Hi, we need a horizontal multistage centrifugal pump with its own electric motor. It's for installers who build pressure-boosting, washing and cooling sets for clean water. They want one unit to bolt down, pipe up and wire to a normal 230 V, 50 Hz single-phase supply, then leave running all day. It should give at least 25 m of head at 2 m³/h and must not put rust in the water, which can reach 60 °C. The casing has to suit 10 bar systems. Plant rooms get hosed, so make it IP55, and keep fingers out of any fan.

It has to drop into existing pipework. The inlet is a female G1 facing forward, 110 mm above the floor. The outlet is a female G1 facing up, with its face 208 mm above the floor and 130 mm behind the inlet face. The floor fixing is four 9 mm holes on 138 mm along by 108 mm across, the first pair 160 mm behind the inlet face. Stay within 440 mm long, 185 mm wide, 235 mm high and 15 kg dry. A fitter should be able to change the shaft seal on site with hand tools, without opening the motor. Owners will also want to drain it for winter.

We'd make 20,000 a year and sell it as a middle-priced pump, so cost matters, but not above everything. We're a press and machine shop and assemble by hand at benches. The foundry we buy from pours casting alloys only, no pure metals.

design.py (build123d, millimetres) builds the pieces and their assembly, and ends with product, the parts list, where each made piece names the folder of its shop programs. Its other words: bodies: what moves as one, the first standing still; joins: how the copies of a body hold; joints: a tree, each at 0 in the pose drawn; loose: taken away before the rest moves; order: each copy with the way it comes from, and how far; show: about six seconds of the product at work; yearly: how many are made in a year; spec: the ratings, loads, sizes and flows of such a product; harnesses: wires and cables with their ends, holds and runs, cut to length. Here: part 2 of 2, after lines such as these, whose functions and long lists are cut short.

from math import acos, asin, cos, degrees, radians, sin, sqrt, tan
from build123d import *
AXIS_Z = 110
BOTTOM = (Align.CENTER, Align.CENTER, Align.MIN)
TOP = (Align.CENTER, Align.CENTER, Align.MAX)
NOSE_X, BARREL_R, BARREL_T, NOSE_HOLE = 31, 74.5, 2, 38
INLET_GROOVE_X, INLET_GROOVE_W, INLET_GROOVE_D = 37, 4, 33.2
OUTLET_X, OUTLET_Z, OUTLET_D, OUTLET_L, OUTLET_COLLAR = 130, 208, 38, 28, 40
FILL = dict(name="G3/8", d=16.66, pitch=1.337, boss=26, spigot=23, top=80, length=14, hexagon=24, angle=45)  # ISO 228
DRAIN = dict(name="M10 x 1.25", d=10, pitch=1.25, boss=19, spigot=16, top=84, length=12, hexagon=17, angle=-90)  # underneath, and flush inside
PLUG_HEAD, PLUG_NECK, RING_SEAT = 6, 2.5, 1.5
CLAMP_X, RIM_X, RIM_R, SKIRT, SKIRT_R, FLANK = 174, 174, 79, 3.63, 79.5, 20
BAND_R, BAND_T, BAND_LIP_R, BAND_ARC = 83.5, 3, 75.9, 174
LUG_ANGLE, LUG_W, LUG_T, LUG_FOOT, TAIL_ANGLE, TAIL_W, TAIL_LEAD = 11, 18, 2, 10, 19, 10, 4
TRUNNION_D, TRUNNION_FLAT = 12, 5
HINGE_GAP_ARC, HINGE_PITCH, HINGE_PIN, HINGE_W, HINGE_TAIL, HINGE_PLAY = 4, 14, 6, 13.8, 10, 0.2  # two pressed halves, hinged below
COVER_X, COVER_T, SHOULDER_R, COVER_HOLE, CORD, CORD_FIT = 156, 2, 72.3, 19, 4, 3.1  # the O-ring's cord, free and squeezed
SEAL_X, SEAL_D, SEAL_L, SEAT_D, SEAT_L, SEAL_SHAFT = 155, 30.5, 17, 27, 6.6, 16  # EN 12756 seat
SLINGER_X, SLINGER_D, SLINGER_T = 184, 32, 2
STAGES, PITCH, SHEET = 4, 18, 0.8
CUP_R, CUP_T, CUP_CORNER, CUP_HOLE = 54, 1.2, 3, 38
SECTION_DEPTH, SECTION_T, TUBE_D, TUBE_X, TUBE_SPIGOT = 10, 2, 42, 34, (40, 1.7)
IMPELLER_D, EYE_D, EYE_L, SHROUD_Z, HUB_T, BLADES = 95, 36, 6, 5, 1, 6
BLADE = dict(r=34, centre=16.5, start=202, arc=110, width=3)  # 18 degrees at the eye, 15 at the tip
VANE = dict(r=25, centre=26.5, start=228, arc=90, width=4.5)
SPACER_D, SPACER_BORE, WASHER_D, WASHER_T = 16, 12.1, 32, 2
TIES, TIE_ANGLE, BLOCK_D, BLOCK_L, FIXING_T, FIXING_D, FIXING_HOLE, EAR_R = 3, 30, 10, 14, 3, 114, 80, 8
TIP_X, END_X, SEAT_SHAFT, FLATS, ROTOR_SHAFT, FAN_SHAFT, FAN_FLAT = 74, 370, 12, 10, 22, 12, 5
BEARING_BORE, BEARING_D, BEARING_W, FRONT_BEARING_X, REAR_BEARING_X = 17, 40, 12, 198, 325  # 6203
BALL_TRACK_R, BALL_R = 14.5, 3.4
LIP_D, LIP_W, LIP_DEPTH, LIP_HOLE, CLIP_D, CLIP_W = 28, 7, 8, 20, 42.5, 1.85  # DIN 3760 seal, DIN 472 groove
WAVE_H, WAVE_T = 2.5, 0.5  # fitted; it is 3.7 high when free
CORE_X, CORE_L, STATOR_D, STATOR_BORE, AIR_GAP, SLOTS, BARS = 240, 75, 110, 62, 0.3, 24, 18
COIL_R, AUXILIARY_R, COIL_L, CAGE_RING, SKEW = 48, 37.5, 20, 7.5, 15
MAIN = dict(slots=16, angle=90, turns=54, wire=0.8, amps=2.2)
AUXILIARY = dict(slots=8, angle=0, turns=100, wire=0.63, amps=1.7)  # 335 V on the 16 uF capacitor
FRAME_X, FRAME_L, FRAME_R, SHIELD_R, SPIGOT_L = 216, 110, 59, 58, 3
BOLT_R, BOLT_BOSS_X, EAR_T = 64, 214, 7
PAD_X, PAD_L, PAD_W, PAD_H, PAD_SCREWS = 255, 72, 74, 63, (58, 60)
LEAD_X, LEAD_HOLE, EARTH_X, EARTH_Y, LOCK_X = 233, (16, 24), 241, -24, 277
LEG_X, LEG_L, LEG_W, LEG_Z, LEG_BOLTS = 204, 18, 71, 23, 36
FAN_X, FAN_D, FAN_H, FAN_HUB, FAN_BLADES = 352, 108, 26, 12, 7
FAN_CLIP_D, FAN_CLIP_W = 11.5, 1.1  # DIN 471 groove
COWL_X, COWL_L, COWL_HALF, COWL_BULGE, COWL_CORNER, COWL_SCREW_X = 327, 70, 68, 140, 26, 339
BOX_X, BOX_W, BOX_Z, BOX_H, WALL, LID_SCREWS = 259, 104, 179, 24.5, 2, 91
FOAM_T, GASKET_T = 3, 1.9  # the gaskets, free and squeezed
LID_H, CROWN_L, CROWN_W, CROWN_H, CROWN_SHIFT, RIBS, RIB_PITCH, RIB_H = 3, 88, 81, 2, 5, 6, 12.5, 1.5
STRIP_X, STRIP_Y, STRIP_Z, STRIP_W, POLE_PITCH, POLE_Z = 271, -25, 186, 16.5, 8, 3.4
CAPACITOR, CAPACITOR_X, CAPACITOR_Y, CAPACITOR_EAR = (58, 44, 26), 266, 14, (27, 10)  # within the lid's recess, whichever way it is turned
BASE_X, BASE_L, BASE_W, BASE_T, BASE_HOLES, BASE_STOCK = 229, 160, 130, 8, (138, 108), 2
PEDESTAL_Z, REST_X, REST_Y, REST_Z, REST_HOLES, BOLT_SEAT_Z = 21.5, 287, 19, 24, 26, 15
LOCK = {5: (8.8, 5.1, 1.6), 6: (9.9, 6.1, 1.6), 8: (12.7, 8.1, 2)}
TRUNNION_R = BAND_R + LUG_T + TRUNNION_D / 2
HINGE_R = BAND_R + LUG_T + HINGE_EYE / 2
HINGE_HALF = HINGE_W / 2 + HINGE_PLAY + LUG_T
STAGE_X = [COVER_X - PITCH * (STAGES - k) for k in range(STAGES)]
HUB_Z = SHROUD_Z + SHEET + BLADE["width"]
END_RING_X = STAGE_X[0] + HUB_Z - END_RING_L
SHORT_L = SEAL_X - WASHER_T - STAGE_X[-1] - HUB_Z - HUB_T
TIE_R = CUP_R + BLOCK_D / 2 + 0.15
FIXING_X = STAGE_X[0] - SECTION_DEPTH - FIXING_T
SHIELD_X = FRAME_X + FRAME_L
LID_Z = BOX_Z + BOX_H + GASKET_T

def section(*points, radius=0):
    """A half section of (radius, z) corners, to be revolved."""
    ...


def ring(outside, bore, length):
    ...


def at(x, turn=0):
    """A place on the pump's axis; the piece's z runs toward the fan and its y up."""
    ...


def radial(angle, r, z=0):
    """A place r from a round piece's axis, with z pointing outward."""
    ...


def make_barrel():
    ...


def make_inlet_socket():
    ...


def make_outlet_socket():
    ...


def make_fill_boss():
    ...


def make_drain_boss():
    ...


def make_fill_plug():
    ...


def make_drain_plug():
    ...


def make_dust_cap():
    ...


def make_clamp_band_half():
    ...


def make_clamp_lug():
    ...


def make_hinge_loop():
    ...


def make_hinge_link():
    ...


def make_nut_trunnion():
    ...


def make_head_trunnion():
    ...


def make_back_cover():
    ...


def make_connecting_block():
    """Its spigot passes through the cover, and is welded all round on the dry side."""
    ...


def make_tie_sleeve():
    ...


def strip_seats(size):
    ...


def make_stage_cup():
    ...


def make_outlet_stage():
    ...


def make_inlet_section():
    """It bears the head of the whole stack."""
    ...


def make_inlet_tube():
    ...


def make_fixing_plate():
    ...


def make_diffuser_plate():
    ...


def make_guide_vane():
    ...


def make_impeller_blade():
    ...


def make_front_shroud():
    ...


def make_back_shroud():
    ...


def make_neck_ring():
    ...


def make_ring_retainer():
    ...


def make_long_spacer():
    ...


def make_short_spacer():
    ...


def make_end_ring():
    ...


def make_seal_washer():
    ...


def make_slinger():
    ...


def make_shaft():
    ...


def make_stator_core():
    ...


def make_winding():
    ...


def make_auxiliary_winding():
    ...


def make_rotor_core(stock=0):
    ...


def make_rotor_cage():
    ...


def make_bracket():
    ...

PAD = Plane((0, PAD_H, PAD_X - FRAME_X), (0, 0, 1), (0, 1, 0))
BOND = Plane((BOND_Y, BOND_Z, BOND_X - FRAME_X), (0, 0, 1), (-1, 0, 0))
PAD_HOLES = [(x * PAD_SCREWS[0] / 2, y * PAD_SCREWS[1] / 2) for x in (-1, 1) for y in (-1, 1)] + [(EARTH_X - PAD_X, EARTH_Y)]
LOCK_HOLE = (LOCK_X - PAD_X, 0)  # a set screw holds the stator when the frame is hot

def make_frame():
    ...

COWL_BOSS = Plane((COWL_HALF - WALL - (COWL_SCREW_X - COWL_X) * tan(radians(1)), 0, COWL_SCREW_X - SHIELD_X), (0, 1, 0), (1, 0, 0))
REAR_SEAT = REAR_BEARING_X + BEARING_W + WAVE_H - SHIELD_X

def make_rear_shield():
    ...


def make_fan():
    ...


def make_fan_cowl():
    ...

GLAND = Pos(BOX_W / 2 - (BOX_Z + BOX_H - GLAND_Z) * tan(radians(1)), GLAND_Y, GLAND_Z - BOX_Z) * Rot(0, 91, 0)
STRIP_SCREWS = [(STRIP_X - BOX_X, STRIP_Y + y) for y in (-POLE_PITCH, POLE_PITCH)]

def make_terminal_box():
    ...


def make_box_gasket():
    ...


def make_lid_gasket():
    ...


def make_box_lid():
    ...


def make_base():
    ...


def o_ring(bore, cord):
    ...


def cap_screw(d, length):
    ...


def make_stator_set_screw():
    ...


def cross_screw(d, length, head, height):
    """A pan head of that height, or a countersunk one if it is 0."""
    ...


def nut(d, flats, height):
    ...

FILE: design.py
def make_bearing_inner_ring():
    with BuildPart() as inner:
        add(ring(24.4, BEARING_BORE, BEARING_W))
        with Locations((0, 0, BEARING_W / 2)):
            Torus(BALL_TRACK_R, BALL_R + 0.05, mode=Mode.SUBTRACT)
    return inner.part


def make_bearing_outer_ring():
    with BuildPart() as outer:
        add(ring(BEARING_D, 24.9, BEARING_W))
        with Locations((0, 0, BEARING_W / 2)):
            Torus(BALL_TRACK_R, BALL_R)  # the balls
    return outer.part


def make_seal_seat():
    return ring(SEAT_D - 3.5, SEAL_SHAFT + 1.5, SEAT_L - 1.5)


def make_seat_rubber():
    with BuildPart() as cup:
        add(ring(SEAT_D + 0.5, COVER_HOLE, SEAT_L))
        fillet(cup.edges().group_by(Axis.Z)[-1].sort_by(SortBy.RADIUS)[-1], 2)
        add(make_seal_seat(), mode=Mode.SUBTRACT)
    return cup.part


def make_seal_head():
    grip = SEAL_SHAFT / 2 - 0.2  # the bellows is stretched over the shaft
    with BuildPart() as head:
        revolve(section((grip, 0), (SEAL_D / 2, 0), (SEAL_D / 2, 13), (11.5, 13), (11.5, SEAL_L), (9, SEAL_L), (9, 8), (grip, 8)), Axis.Z)
    return head.part


def make_lip_seal():
    r, outer = SEAL_SHAFT / 2, LIP_D / 2
    with BuildPart() as seal:
        revolve(section((r + 1.5, 0), (outer, 0), (outer, LIP_W), (outer - 1.5, LIP_W), (outer - 1.5, 2), (r + 2.3, 2), (r + 2.3, 6.5),
                        (r + 1.5, 6.5), (r, 5), (r + 1.5, 2)), Axis.Z)
    return seal.part


def circlip(outside, bore, thickness):
    # Of even width and without its eyes
    with BuildPart() as clip:
        add(ring(outside, bore, thickness))
        with Locations((0, -outside / 2)):
            Box(outside - bore, outside - bore + 2, 4, mode=Mode.SUBTRACT)
    return clip.part


def make_hinge_pin():
    with BuildPart() as pin:
        Cylinder(5, 2, align=TOP)
        Cylinder(HINGE_PIN / 2, 20, align=BOTTOM)
        with Locations((0, 0, 2 * HINGE_HALF)):
            add(ring(2 * HINGE_PIN, 5, 0.75), mode=Mode.SUBTRACT)
    return pin.part


def make_wave_washer():
    wave = (WAVE_H + 0.3 - WAVE_T) / 2  # drawn a little into its seat
    edges = [Edge.make_spline([(r * cos(a), r * sin(a), wave + wave * cos(3 * a)) for a in map(radians, range(0, 360, 10))], periodic=True) for r in (16.5, 19.75)]
    with BuildPart() as washer:
        extrude(Face.make_surface_from_curves(*edges), amount=WAVE_T, dir=(0, 0, 1))
    return washer.part


def make_gland():
    with BuildPart() as gland:
        add(nut(10, 19, 3.5))
        revolve(section((4, -8), (8, -8), (8, 0), (7.6, 0), (7.6, 5.5), (10.6, 5.5), (10.6, 19), (7.6, 25), (4, 25)), Axis.Z)
    return gland.part


def make_terminal_strip():
    with BuildPart() as strip:
        Box(5, 4 * POLE_PITCH - 3, 2.5, align=BOTTOM)
        with GridLocations(1, POLE_PITCH, 1, 4):
            Box(STRIP_W, POLE_PITCH - 1, 6.4, align=BOTTOM)
            with GridLocations(8.4, 1, 2, 1):
                add(ring(6, 4.5, 13))
            with Locations((0, 0, POLE_Z)):
                Cylinder(1.4, 17, rotation=(0, 90, 0), mode=Mode.SUBTRACT)
        with Locations((0, 0, 6.4)), GridLocations(1, POLE_PITCH, 1, 3):
            CounterBoreHole(2.7 / 2, 4.6 / 2, 3.9)
    return strip.part


def make_capacitor():
    with BuildPart() as capacitor:
        Box(*CAPACITOR, align=BOTTOM)
        fillet(capacitor.edges().filter_by(Axis.X), 1.5)
        with Locations((0, *CAPACITOR_EAR)):
            Box(10, 10, 2, align=BOTTOM)
            Hole(2)
    return capacitor.part


def make_protector():
    with BuildPart() as protector:
        Box(8, 18, 4, align=BOTTOM)
        fillet(protector.edges().filter_by(Axis.Y), 1)
    return protector.part


def strip_places(size, places):
    return [at(x) * seat for x in places for seat in strip_seats(size)]


def port_place(port):
    return at(OUTLET_X) * radial(port["angle"], port["top"])


PROTECTOR = at(LEAD_X + 1) * radial(35, COIL_R)

if __name__ == "__main__":
    cap, lug, cup, plate, vane = make_dust_cap(), make_clamp_lug(), make_stage_cup(), make_diffuser_plate(), make_guide_vane()
    front, blade, back, neck = make_front_shroud(), make_impeller_blade(), make_back_shroud(), make_neck_ring()
    retainer, spacer, block = make_ring_retainer(), make_long_spacer(), make_connecting_block()
    m4, flip = cross_screw(4, 10, 8, 3.1), Rot(0, 180, 0)
    outlet = Pos(OUTLET_X, 0, OUTLET_Z) * flip
    pin_y, pin_z = TRUNNION_R * sin(radians(LUG_ANGLE)), AXIS_Z + TRUNNION_R * cos(radians(LUG_ANGLE))
    head_pin = Pos(CLAMP_X, -pin_y, pin_z) * Rot(90, 0, 0)
    box, pad, bond = Pos(BOX_X, 0, BOX_Z), at(FRAME_X) * PAD.location, at(FRAME_X) * BOND.location
    base_bolts = [Pos(LEG_X, y * LEG_BOLTS / 2, BOLT_SEAT_Z) * flip for y in (-1, 1)]
    through_bolts = [at(SHIELD_X + EAR_T) * place for place in PolarLocations(BOLT_R, 4, 45)]
    stack_screws, blocks = ([at(x) * place * flip for place in PolarLocations(TIE_R, TIES, TIE_ANGLE)] for x in (FIXING_X, COVER_X - BLOCK_L))
    loops = [at(CLAMP_X, 180) * side * Rot(0, 0, -degrees(asin(HINGE_PITCH / 2 / HINGE_R))) * Pos(0, HINGE_R) for side in (Pos(), flip)]
    hinge = at(CLAMP_X) * Pos(0, loops[0].position.Z - AXIS_Z)
    bearings = [at(FRONT_BEARING_X), at(REAR_BEARING_X)]
    assembly = Compound(children=[
        Pos(BASE_X, 0, 0) * make_base(),  # Base-1
        at(RIM_X) * make_bracket(),  # Bracket-1
        *[place * ring(*LOCK[8]) for place in base_bolts],  # Base lock washer
        *[place * Pos(0, 0, LOCK[8][2]) * cap_screw(8, 25) for place in base_bolts],  # Base bolt
        at(FRAME_X) * make_frame(),  # Frame-1
        at(SHIELD_X) * make_rear_shield(),  # Rear shield-1
        *[place * ring(*LOCK[5]) for place in through_bolts],  # Shield lock washer
        *[place * Pos(0, 0, LOCK[5][2]) * cap_screw(5, 130) for place in through_bolts],  # Through bolt
        at(CORE_X) * make_stator_core(),  # Stator core-1
        pad * Pos(*LOCK_HOLE, 0.04) * make_stator_set_screw(),  # Stator set screw-1
        at(CORE_X) * make_winding(),  # Winding-1
        at(CORE_X) * make_auxiliary_winding(),  # Auxiliary winding-1
        PROTECTOR * make_protector(),  # Thermal protector-1
        at(TIP_X) * make_shaft(),  # Shaft-1
        at(CORE_X) * make_rotor_core(),  # Rotor core-1
        at(CORE_X) * make_rotor_cage(),  # Rotor cage-1
        *[place * make_bearing_inner_ring() for place in bearings],  # Bearing inner ring
        *[place * make_bearing_outer_ring() for place in bearings],  # Bearing outer ring
        at(FRONT_BEARING_X + BEARING_W) * circlip(CLIP_D, CLIP_D - 7.8, 1.75),  # Circlip-1
        at(REAR_BEARING_X + BEARING_W) * make_wave_washer(),  # Wave washer-1
        *[place * Pos(0, 0, LIP_DEPTH - LIP_W) * make_lip_seal() for place in (at(FRONT_BEARING_X) * flip, at(SHIELD_X + REAR_SEAT))],  # Lip seal
        at(FAN_X) * make_fan(),  # Fan-1
        at(FAN_X + FAN_HUB) * circlip(FAN_CLIP_D + 3.6, FAN_CLIP_D, 1),  # Fan circlip-1
        at(COWL_X) * make_fan_cowl(),  # Fan cowl-1
        *[at(SHIELD_X, turn) * COWL_BOSS.offset(WALL + 0.05).location * m4 for turn in (0, 180)],  # Cowl screw
        bond * Pos(0, 0, 0.8) * ring(9, 4.3, 0.8),  # Earth washer-1
        bond * Pos(0, 0, 1.6) * m4,  # Bonding screw-1
        pad * Pos(0, 0, (GASKET_T - FOAM_T) / 2) * make_box_gasket(),  # Box gasket-1
        box * make_terminal_box(),  # Terminal box-1
        *[pad * Pos(x, y, GASKET_T + WALL + 0.5) * m4 for x, y in PAD_HOLES[:4]],  # Box screw
        *[place * ring(8, 4.3, 0.8) for place in (pad * Pos(*PAD_HOLES[4]), bond)],  # Earth lock washer
        pad * Pos(*PAD_HOLES[4], 0.8) * cross_screw(4, 8, 8, 3.1),  # Earth screw-1
        box * GLAND * Pos(0, 0, -0.1) * ring(19, 16, 1.2),  # Gland seal-1
        box * GLAND * Pos(0, 0, 1) * Rot(0, 0, 30) * make_gland(),  # Gland-1
        box * GLAND * Pos(0, 0, -5.8) * Rot(0, 0, 30) * nut(16, 19, 2.8),  # Gland nut-1
        Pos(STRIP_X, STRIP_Y, STRIP_Z) * make_terminal_strip(),  # Terminal strip-1
        *[Pos(BOX_X + x, y, STRIP_Z + 2.5) * cross_screw(2.2, 9.5, 4.2, 1.8) for x, y in STRIP_SCREWS],  # Strip screw
        Pos(CAPACITOR_X, CAPACITOR_Y, BOX_Z + WALL) * make_capacitor(),  # Capacitor-1
        Pos(CAPACITOR_X, CAPACITOR_Y, BOX_Z + WALL + 2) * Pos(0, *CAPACITOR_EAR) * cross_screw(3.5, 9.5, 6.6, 2.9),  # Capacitor screw-1
        Pos(BOX_X, 0, LID_Z - (GASKET_T + FOAM_T) / 2) * make_lid_gasket(),  # Lid gasket-1
        Pos(BOX_X, 0, LID_Z) * make_box_lid(),  # Box lid-1
        *[Pos(BOX_X, 0, LID_Z + LID_H - 0.1) * place * cross_screw(3.5, 13, 7, 0) for place in GridLocations(LID_SCREWS, LID_SCREWS, 2, 2)],  # Lid screw
        at(SLINGER_X) * make_slinger(),  # Slinger-1
        at(COVER_X) * make_back_cover(),  # Back cover-1
        *[place * block for place in blocks],  # Connecting block
        *[place * make_tie_sleeve() for place in blocks],  # Tie sleeve
        at(SEAL_X + SEAL_L) * make_seal_seat(),  # Seal seat-1
        at(SEAL_X + SEAL_L) * make_seat_rubber(),  # Seat rubber-1
        at(SEAL_X) * make_seal_head(),  # Seal head-1
        at(SEAL_X - WASHER_T) * make_seal_washer(),  # Seal washer-1
        at(SEAL_X - WASHER_T - SHORT_L) * make_short_spacer(),  # Short spacer-1
        at(COVER_X) * make_outlet_stage(),  # Outlet stage-1
        *[at(x) * cup for x in STAGE_X[1:]],  # Stage cup
        *[place * vane for place in strip_places(VANE, [x - CUP_T - VANE["width"] for x in STAGE_X[1:]])],  # Guide vane
        *[at(x - CUP_T - VANE["width"] - SHEET) * plate for x in STAGE_X[1:]],  # Diffuser plate
        *[at(x) * neck for x in STAGE_X],  # Neck ring
        *[at(x) * retainer for x in STAGE_X],  # Ring retainer
        *[at(x + SHROUD_Z) * front for x in STAGE_X],  # Front shroud
        *[place * blade for place in strip_places(BLADE, [x + SHROUD_Z + SHEET for x in STAGE_X])],  # Impeller blade
        *[at(x + HUB_Z) * back for x in STAGE_X],  # Back shroud
        *[at(x + HUB_Z + HUB_T) * spacer for x in STAGE_X[:-1]],  # Long spacer
        at(END_RING_X) * make_end_ring(),  # End ring-1
        at(END_RING_X - 2) * ring(14.8, 8.1, 2),  # Spring washer-1
        at(END_RING_X - 8.8) * nut(8, 13, 6.8),  # Shaft nut-1
        at(STAGE_X[0]) * make_inlet_section(),  # Inlet section-1
        at(TUBE_X) * make_inlet_tube(),  # Inlet tube-1
        at(FIXING_X) * make_fixing_plate(),  # Fixing plate-1
        *[place * ring(*LOCK[5]) for place in stack_screws],  # Stack lock washer
        *[place * Pos(0, 0, LOCK[5][2]) * cap_screw(5, 80) for place in stack_screws],  # Stack screw
        at(RIM_X - COVER_T - CORD_FIT / 2) * o_ring(144, CORD),  # Barrel O-ring-1
        at(NOSE_X) * make_barrel(),  # Barrel-1
        at(0) * make_inlet_socket(),  # Inlet socket-1
        at(INLET_GROOVE_X + INLET_GROOVE_W / 2) * o_ring(33, 3),  # Inlet O-ring-1
        outlet * make_outlet_socket(),  # Outlet socket-1
        *[place * cap for place in (at(0), outlet)],  # Dust cap
        port_place(FILL) * make_fill_boss(),  # Fill boss-1
        port_place(FILL) * Pos(0, 0, -RING_SEAT / 2) * o_ring(16, 2),  # Fill O-ring-1
        port_place(FILL) * make_fill_plug(),  # Fill plug-1
        port_place(DRAIN) * make_drain_boss(),  # Drain boss-1
        port_place(DRAIN) * Pos(0, 0, -RING_SEAT / 2) * o_ring(9.5, 2),  # Drain O-ring-1
        port_place(DRAIN) * make_drain_plug(),  # Drain plug-1
        *[at(CLAMP_X, 270 + side * (BAND_ARC + HINGE_GAP_ARC) / 2) * make_clamp_band_half() for side in (-1, 1)],  # Clamp band half
        *[at(CLAMP_X) * side * Rot(0, 0, -LUG_ANGLE) * Pos(0, TRUNNION_R) * lug for side in (flip, Pos())],  # Clamp lug
        *[place * make_hinge_loop() for place in loops],  # Hinge loop
        *[hinge * Pos(0, 0, z) * make_hinge_link() for z in (-HINGE_HALF, HINGE_HALF - LUG_T)],  # Hinge link
        *[hinge * Pos(side * HINGE_PITCH / 2, 0, -HINGE_HALF) * make_hinge_pin() for side in (-1, 1)],  # Hinge pin
        *[hinge * Pos(side * HINGE_PITCH / 2, 0, HINGE_HALF) * Rot(0, 0, -90 * side) * circlip(11, 5, 0.7) for side in (-1, 1)],  # Hinge clip
        head_pin * make_head_trunnion(),  # Head trunnion-1
        Pos(0, 2 * pin_y) * head_pin * make_nut_trunnion(),  # Nut trunnion-1
        head_pin * Pos(0, 0, TRUNNION_FLAT) * ring(*LOCK[6]),  # Clamp lock washer-1
        head_pin * Pos(0, 0, TRUNNION_FLAT + LOCK[6][2]) * cap_screw(6, 50),  # Clamp bolt-1
    ])

STAINLESS, CORE_STEEL, BLUE, BLACK = "stainless steel 304", "electrical steel M400-50A", "#2f7fd2 paint", "#2a2a2a plastic"
FRONT, REAR, UP, DOWN, NEAR, FAR = [-1, 0, 0], [1, 0, 0], [0, 0, 1], [0, 0, -1], [0, -1, 0], [0, 1, 0]


def made(material, finish, *names, **more):
    return {name: {"folder": name.lower().replace(" ", "_"), "material": material, "finish": finish, **more} for name in names}


def bought(name, finish="stainless steel", **more):
    return {"bought": name, "finish": finish, **more}


def thread(male, d, pitch, start, end):
    return [{"male": male, "d": d, "pitch": pitch, "from": [0, 0, start], "to": [0, 0, end]}]


def copies(name, count, first=1):
    return [f"{name}-{first + k}" for k in range(count)]


def put(names, way=None, travel=40, **more):
    return {"put": [names] if isinstance(names, str) else names, **({"from": way, "travel": travel} if way else {}), **more}


def group(name, *steps):
    return {"group": name, "steps": list(steps)}


def six(name, n):
    return copies(name, BLADES, BLADES * (n - 1) + 1)


def neck_steps(n):
    return [put(f"{name}-{n}", REAR) for name in ("Neck ring", "Ring retainer")]


def outward(port):
    return [0, cos(radians(port["angle"])), sin(radians(port["angle"]))]


def end(on, by, place, out):
    return {"on": on, "by": by, "at": list(place), "out": list(out)}


def pole(k):
    """From the near side: earth, live, neutral, auxiliary. Two wires in a pole share a twin ferrule.
    The installer's fused supply enters opposite."""
    place = (STRIP_X - STRIP_W / 2, STRIP_Y + (k - 1.5) * POLE_PITCH, STRIP_Z + POLE_Z)
    return end("Terminal strip-1", "ferrule", place, FRONT) | {"fitted_in_place": True}


def coil(x, angle, lean=0, on="Winding-1", r=COIL_R):
    place = at(LEAD_X + x) * radial(angle, r) * Rot(lean, 0, 0)
    return end(on, "lead", place.position, place.z_axis.direction)


def protector(side):
    return end("Thermal protector-1", "lead", (PROTECTOR * Pos(2 * side, 9, 2)).position, PROTECTOR.y_axis.direction)


def capacitor(y):
    return end("Capacitor-1", "spade 4.8", (CAPACITOR_X - CAPACITOR[0] / 2, CAPACITOR_Y + y, BOX_Z + 19), FRONT)


def wire(net, kind, amps, ends, *lengths, sleeved=False, after="Capacitor screw-1"):
    """One net, led from end to end by its cut lengths. A lead that passes through the frame is sleeved."""
    pairs = list(zip(ends, list(ends)[1:]))
    runs = [[a, length, b] for (a, b), length in zip(pairs, lengths)]
    if sleeved:
        runs[0] = {"via": runs[0], "cover": "sleeve"}
    return {"name": net, "after": after, "ends": ends, "runs": runs,
            "wires": [[net, f"{a}.1", f"{b}.1", kind, amps] for a, b in pairs]}


IMPELLERS, DIFFUSERS, BAND = range(1, STAGES + 1), range(1, STAGES), copies("Clamp band half", 2)
INNER = dict(on="Auxiliary winding-1", r=AUXILIARY_R)
MECHANICAL_SEAL = "mechanical seal 16 mm, sprung rubber bellows, carbon on ceramic, EPDM"

product = {
    "name": "Horizontal multistage centrifugal pump",
    "yearly": 20000,
    "pieces": {
        **made(STAINLESS, "polished stainless steel", "Barrel", "Inlet socket", "Outlet socket", "Clamp band half", "Clamp lug", "Hinge loop"),
        **made(STAINLESS, "stainless steel", "Head trunnion", "Nut trunnion", "Hinge link", "Back cover", "Connecting block", "Tie sleeve", "Outlet stage",
               "Stage cup", "Guide vane", "Diffuser plate", "Ring retainer", "Inlet section", "Inlet tube", "Fixing plate", "Front shroud",
               "Impeller blade", "Back shroud", "Long spacer", "Short spacer", "End ring", "Seal washer"),
        **made("stainless steel 420", "stainless steel", "Shaft"),  # magnetic, since it carries part of the rotor's flux
        **made(STAINLESS, "stainless steel", "Fill boss", threads=thread(False, FILL["d"], FILL["pitch"], -RING_SEAT, -FILL["length"])),
        **made(STAINLESS, "stainless steel", "Fill plug", threads=thread(True, FILL["d"], FILL["pitch"], -RING_SEAT - PLUG_NECK, -FILL["length"])),
        **made(STAINLESS, "stainless steel", "Drain boss", threads=thread(False, DRAIN["d"], DRAIN["pitch"], -RING_SEAT, -DRAIN["length"])),
        **made(STAINLESS, "stainless steel", "Drain plug", threads=thread(True, DRAIN["d"], DRAIN["pitch"], -RING_SEAT - PLUG_NECK, -DRAIN["length"])),
        **made("aluminium A380", BLUE, "Bracket", "Frame", "Rear shield"),
        **made("cast iron", BLUE, "Base"),
        **made(CORE_STEEL, "steel", "Stator core"),
        **made(CORE_STEEL, "dark grey paint", "Rotor core"),
        **made("copper winding", "copper", "Winding", "Auxiliary winding"),
        **made("aluminium A356", "aluminium", "Rotor cage"),
        **made("PP", BLACK, "Fan", "Fan cowl"),
        **made("PC-ABS V0", BLACK, "Terminal box", "Box lid"),
        **made("foam", "black rubber", "Box gasket", "Lid gasket"),  # closed-cell EPDM
        **made("rubber EPDM", "black rubber", "Slinger"),
        **made("PTFE", "white plastic", "Neck ring"),
        **made("LDPE", "#e6e4ea plastic", "Dust cap", flexible=True),
        "Base bolt": bought("ISO4762 M8x25", "zinc steel"),
        "Through bolt": bought("motor through bolt M5 x 130, socket head, 8.8", BLUE, material="steel", grams=21, threads=thread(True, 5, 0.8, -108, -130)),
        "Stack screw": bought("ISO4762 M5x80"),
        "Clamp bolt": bought("ISO4762 M6x50"),
        "Hinge pin": bought("grooved clevis pin 6 x 20, A2-70", material="stainless steel", grams=5),
        "Hinge clip": bought("DIN6799 5", flexible=True),
        "Shaft nut": bought("ISO4032 M8"),
        "Spring washer": bought("spring lock washer M8, DIN 127 B, 8.1 x 14.8 x 2", material="stainless spring steel 301", grams=2),
        **{f"{name} lock washer": bought(f"spring lock washer M{d}, DIN 7980", material="stainless spring steel 301", grams=grams)
           for name, d, grams in (("Base", 8, 1.1), ("Shield", 5, 0.4), ("Stack", 5, 0.4), ("Clamp", 6, 0.5))},
        "Stator set screw": bought("ISO4026 M4x8", "blackened steel"),
        "Cowl screw": bought("ISO7045 M4x10"),  # with a locking patch on the thread
        "Box screw": bought("ISO7045 M4x10"),  # with a locking patch on the thread
        "Earth screw": bought("ISO7045 M4x8"),
        "Bonding screw": bought("ISO7045 M4x10"),
        "Earth washer": bought("ISO7089 M4"),
        "Earth lock washer": bought("serrated lock washer M4, DIN 6798 A, 4.3 x 8", material="stainless spring steel 301", grams=0.2),
        "Strip screw": bought("TAPPING 2.2x9.5"),
        "Capacitor screw": bought("TAPPING 3.5x9.5"),
        "Lid screw": bought("countersunk tapping screw ISO 7050 3.5 x 13", "blackened steel", material="stainless steel", grams=1, threads=thread(True, 3.5, -1.3, -2, -13)),
        "Bearing inner ring": bought("BEARING 6203", "steel"),
        "Bearing outer ring": bought("BEARING 6203", "steel"),
        "Circlip": bought("bore circlip DIN 472 40 x 1.75, groove 42.5 x 1.85", "blackened steel", material="spring steel", grams=4.7, flexible=True),
        "Fan circlip": bought("shaft circlip DIN 471 12 x 1, groove 11.5 x 1.1", material="stainless spring steel 301", grams=0.5, flexible=True),
        "Wave washer": bought("wave spring washer for bearing 6203, 39.5 x 33 x 0.5, free height 3.7, 85 N at 2.5", "steel", material="spring steel", grams=1.5, flexible=True),
        "Lip seal": bought("rotary shaft seal 16 x 28 x 7, type A, nbr", "black rubber", material="rubber NBR", grams=5.5),
        "Seal seat": bought(MECHANICAL_SEAL, "white ceramic", material="ceramic", grams=4),
        "Seat rubber": bought(MECHANICAL_SEAL, "black rubber", material="rubber EPDM", grams=1.5),
        "Seal head": bought(MECHANICAL_SEAL, "black rubber", material="rubber EPDM", grams=14),  # with its carbon ring and its spring, 22 long when free
        **{f"{name} O-ring": bought(f"ORING {size}", "black rubber", material="rubber EPDM")
           for name, size in (("Barrel", "144x4"), ("Inlet", "33x3"), ("Fill", "16x2"), ("Drain", "9.5x2"))},
        "Gland": bought("GLAND M16", BLACK),
        "Gland nut": bought("brass gland locknut M16 x 1.5, 19 x 2.8", "brass", material="brass", grams=3, threads=thread(False, 16, 1.5, 0, 2.8)),
        "Gland seal": bought("flat sealing ring for gland M16, 16 x 19 x 1.2", "black rubber", material="rubber NBR", grams=0.1),
        "Terminal strip": bought("screw terminal block, four ways, 2.5 mm2, 450 V", "white plastic", material="PA6", grams=9),
        "Capacitor": bought("motor run capacitor 16 uF 450 V, box 58 x 44 x 26, 4.8 tabs", BLACK, material="PP", grams=85),
        "Thermal protector": bought("bimetal thermal protector 130 C, 250 V 8 A, self-resetting, leads", "white plastic", material="PBT-GF30", grams=3),
    },
    "bodies": {
        "frame": ["Base-1"],
        "rotor": ["Shaft-1", "Rotor core-1", "Rotor cage-1", "Fan-1", "Fan circlip-1", "Slinger-1", "Seal head-1", "Seal washer-1", "Short spacer-1",
                  "End ring-1", "Spring washer-1", "Shaft nut-1", *copies("Bearing inner ring", 2), *copies("Long spacer", STAGES - 1),
                  *copies("Front shroud", STAGES), *copies("Back shroud", STAGES), *copies("Impeller blade", STAGES * BLADES)],
        "inlet cap": ["Dust cap-1"],
        "outlet cap": ["Dust cap-2"],
    },
    "joins": [
        # TIG welds
        *[[f"{name}-1", "Barrel-1", "weld"] for name in ("Inlet socket", "Outlet socket", "Fill boss", "Drain boss")],
        *[[name, "Back cover-1", "weld"] for name in copies("Connecting block", TIES)],
        ["Inlet tube-1", "Inlet section-1", "weld"],
        *[[f"{name}-{n}", f"Clamp band half-{n}", "weld"] for name in ("Clamp lug", "Hinge loop") for n in (1, 2)],  # along both sides of tail and foot
        # Laser seams through each sheet into the edge behind it; on the cups, outside the retainer's brim.
        # A slotted fixture places the six strips for their first seam, and a mandrel centres the two sheets
        *[[name, f"{side} shroud-{n}", "weld"] for n in IMPELLERS for name in six("Impeller blade", n) for side in ("Front", "Back")],
        *[[name, f"{side}-{n}", "weld"] for n in DIFFUSERS for name in six("Guide vane", n) for side in ("Stage cup", "Diffuser plate")],
        # Laser stitches from the open side, six of 5 mm on each brim, 6 mm clear of the neck ring
        *[[f"Ring retainer-{n + 1}", f"Stage cup-{n}" if n else "Inlet section-1", "weld"] for n in range(STAGES)],
        # Press fits, varnish and the band clamp
        ["Stator core-1", "Frame-1", "press"],  # the frame is shrunk on hot, over a mandrel that sets the depth
        ["Winding-1", "Stator core-1", "glue"], ["Auxiliary winding-1", "Stator core-1", "glue"], ["Thermal protector-1", "Winding-1", "glue"],  # laced and varnished
        ["Rotor cage-1", "Rotor core-1", "overmould"],  # die cast into the slots
        ["Rotor core-1", "Shaft-1", "press"],  # the core is shrunk on at 300 C
        *[[name, "Shaft-1", "press"] for name in ("Fan-1", "Slinger-1", "Seal head-1", *copies("Bearing inner ring", 2))],
        ["Lip seal-1", "Bracket-1", "press"], ["Lip seal-2", "Rear shield-1", "press"], ["Seat rubber-1", "Back cover-1", "press"],
        ["Barrel O-ring-1", "Back cover-1", "press"],  # stretched on, and squeezed by the barrel
        # One V-band wedges the two rims together, with the cover's flange between them
        *[[half, rim, "clamp"] for half in BAND for rim in ("Barrel-1", "Bracket-1")], ["Back cover-1", "Bracket-1", "clamp"],
    ],
    "joints": [
        {"name": "shaft", "type": "hinge", "on": "frame", "moves": "rotor", "at": [FRONT_BEARING_X, 0, AXIS_Z], "axis": FRONT},  # clockwise from the fan
        {"name": "inlet cap", "type": "slide", "on": "frame", "moves": "inlet cap", "at": [0, 0, AXIS_Z], "axis": FRONT, "range": [0, 40], "loose": True},
        {"name": "outlet cap", "type": "slide", "on": "frame", "moves": "outlet cap", "at": [OUTLET_X, 0, OUTLET_Z], "axis": UP, "range": [0, 40], "loose": True},
    ],
    "order": [
        *[group(f"impeller {n}", put(f"Back shroud-{n}"), put(six("Impeller blade", n), FRONT), put(f"Front shroud-{n}", FRONT)) for n in IMPELLERS],
        *[group(f"stage {n}", put(f"Stage cup-{n}"), put(six("Guide vane", n), FRONT), put(f"Diffuser plate-{n}", FRONT), *neck_steps(n + 1)) for n in DIFFUSERS],
        group("inlet", put("Inlet section-1"), put("Inlet tube-1", FRONT), *neck_steps(1)),
        group("cover", put("Back cover-1"), put(copies("Connecting block", TIES), FRONT), put(["Seal seat-1", "Seat rubber-1"], FRONT, 50), put("Barrel O-ring-1", FRONT)),
        group("barrel", put("Barrel-1"), put("Inlet socket-1", FRONT), put("Outlet socket-1", UP),
              *[put(f"{name} {piece}-1", outward(port)) for piece in ("boss", "O-ring", "plug") for name, port in (("Fill", FILL), ("Drain", DRAIN))],
              put("Inlet O-ring-1", REAR, 150)),
        *[group(f"clamp half {n}", put(f"Clamp band half-{n}"), put(f"Clamp lug-{n}", UP), put(f"Hinge loop-{n}", DOWN)) for n in (1, 2)],
        group("rotor", put("Rotor core-1"), put("Rotor cage-1", FRONT, 80), put("Shaft-1", REAR, 250),  # the cage is cast in place
              put("Circlip-1", FRONT, 150),  # it hangs on the shaft, and goes into its groove once the bearing is home
              *[put([f"Bearing inner ring-{n}", f"Bearing outer ring-{n}"], way, 150) for n, way in ((1, FRONT), (2, REAR))]),
        group("stator", put("Stator core-1"), put("Winding-1", in_place="wound"), put("Auxiliary winding-1", in_place="wound"), put("Thermal protector-1", UP),
              put("Frame-1", REAR, 130), put("Stator set screw-1", UP)),  # the coils are wound on formers and drawn in
        group("shield", put("Rear shield-1"), put("Lip seal-2", FRONT), put("Wave washer-1", FRONT)),
        put("Bracket-1"), put("Lip seal-1", REAR), put("@rotor", REAR, 160), put("@stator", REAR, 180), put("@shield", REAR, 70),
        put(copies("Shield lock washer", 4), REAR), put(copies("Through bolt", 4), REAR, 180),
        put("Base-1", DOWN), put(copies("Base lock washer", 2), DOWN), put(copies("Base bolt", 2), DOWN, 50),
        put("Slinger-1", FRONT, 130), put("@cover", FRONT, 130),
        *[put(name, FRONT, 110) for name in ("Seal head-1", "Seal washer-1", "Short spacer-1", "Outlet stage-1", f"@impeller {STAGES}")],
        *[put(name, FRONT, 90) for n in DIFFUSERS[::-1] for name in (f"Long spacer-{n}", f"@stage {n}", f"@impeller {n}")],
        *[put(name, FRONT, 120) for name in ("End ring-1", "Spring washer-1", "Shaft nut-1", "@inlet", copies("Tie sleeve", TIES), "Fixing plate-1")],
        put(copies("Stack lock washer", TIES), FRONT), put(copies("Stack screw", TIES), FRONT, 130), put("@barrel", FRONT, 150),
        put("@clamp half 1", NEAR, 100), put("@clamp half 2", FAR, 100), put(copies("Hinge link", 2), NEAR, 110), put(copies("Hinge pin", 2), FRONT, 21),
        put("Hinge clip-1", NEAR, 90), put("Hinge clip-2", FAR, 90),
        put(["Head trunnion-1", "Nut trunnion-1"], REAR, 20), put("Clamp lock washer-1", NEAR, 70), put("Clamp bolt-1", NEAR, 110),
        put("Fan-1", REAR), put("Fan circlip-1", REAR), put("Fan cowl-1", REAR, 70), put("Cowl screw-1", FAR), put("Cowl screw-2", NEAR),
        *[put(name, NEAR) for name in ("Earth lock washer-2", "Earth washer-1", "Bonding screw-1")],
        group("box", put("Terminal box-1"), put("Gland seal-1", REAR), put("Gland-1", REAR), put("Gland nut-1", path=[[-12, 0, 0], [0, 0, 40]])),
        *[put(name, UP, 50) for name in ("Box gasket-1", "@box", copies("Box screw", 4), "Earth lock washer-1", "Earth screw-1", "Terminal strip-1", copies("Strip screw", 2),
                                         "Capacitor-1", "Capacitor screw-1", "Lid gasket-1", "Box lid-1", copies("Lid screw", 4), "Dust cap-2")],
        put("Dust cap-1", FRONT),
    ],
    "show": [{"move": {"inlet cap": 40, "outlet cap": 40}, "seconds": 1.5}, {"move": {"shaft": 1440}, "seconds": 4.5, "steady": True}],
    "harnesses": [
        # The three motor leads are joined to the winding before it goes into the frame, and only connected at this step
        wire("L", "0.5 mm2 silicone brown", 3.8, {"strip": pole(1), "protector": protector(-1)}, 110, sleeved=True),
        wire("Common", "0.5 mm2 silicone black", MAIN["amps"],
             {"main": coil(-1, 70, 60), "protector": protector(1), "auxiliary": coil(-9, 90, **INNER)}, 25, 60, after="Thermal protector-1"),
        wire("N", "0.5 mm2 silicone blue", MAIN["amps"], {"main": coil(-2, 99), "strip": pole(2), "capacitor": capacitor(12)}, 60, 85, sleeved=True),
        wire("Auxiliary", "0.5 mm2 silicone red", AUXILIARY["amps"],
             {"auxiliary": coil(-2, 90, **INNER), "strip": pole(3), "capacitor": capacitor(0)}, 70, 70, sleeved=True),
        wire("PE", "0.75 mm2 green-yellow", 0, {"strip": pole(0), "frame": end("Earth screw-1", "ring M4", (EARTH_X, EARTH_Y, AXIS_Z + PAD_H + 0.8), FAR)}, 70),
    ],
    "spec": {
        "volts": 230, "watts": 550, "ip": 55, "size": [398, 167, 212], "grams": 13600,  # watts at the shaft; it draws about 750
        "mates": [["Inlet socket-1", "G1 port", [0, 0, AXIS_Z], FRONT], ["Outlet socket-1", "G1 port", [OUTLET_X, 0, OUTLET_Z], UP],
                  ["Base-1", "holes 138 x 108"], ["Fill boss-1", "G3/8"], ["Drain boss-1", "M10x1.25"]],
        "flows": [{"of": "water", "bar": 10, "in": [10, 0, AXIS_Z], "out": [OUTLET_X, 0, OUTLET_Z - 10], "bore": 3}],
        "loads": [{"in": "Barrel-1", "bar": 10}, {"in": "Back cover-1", "bar": 10}, {"joint": "shaft", "newton_metres": 1.85}],
    },
}
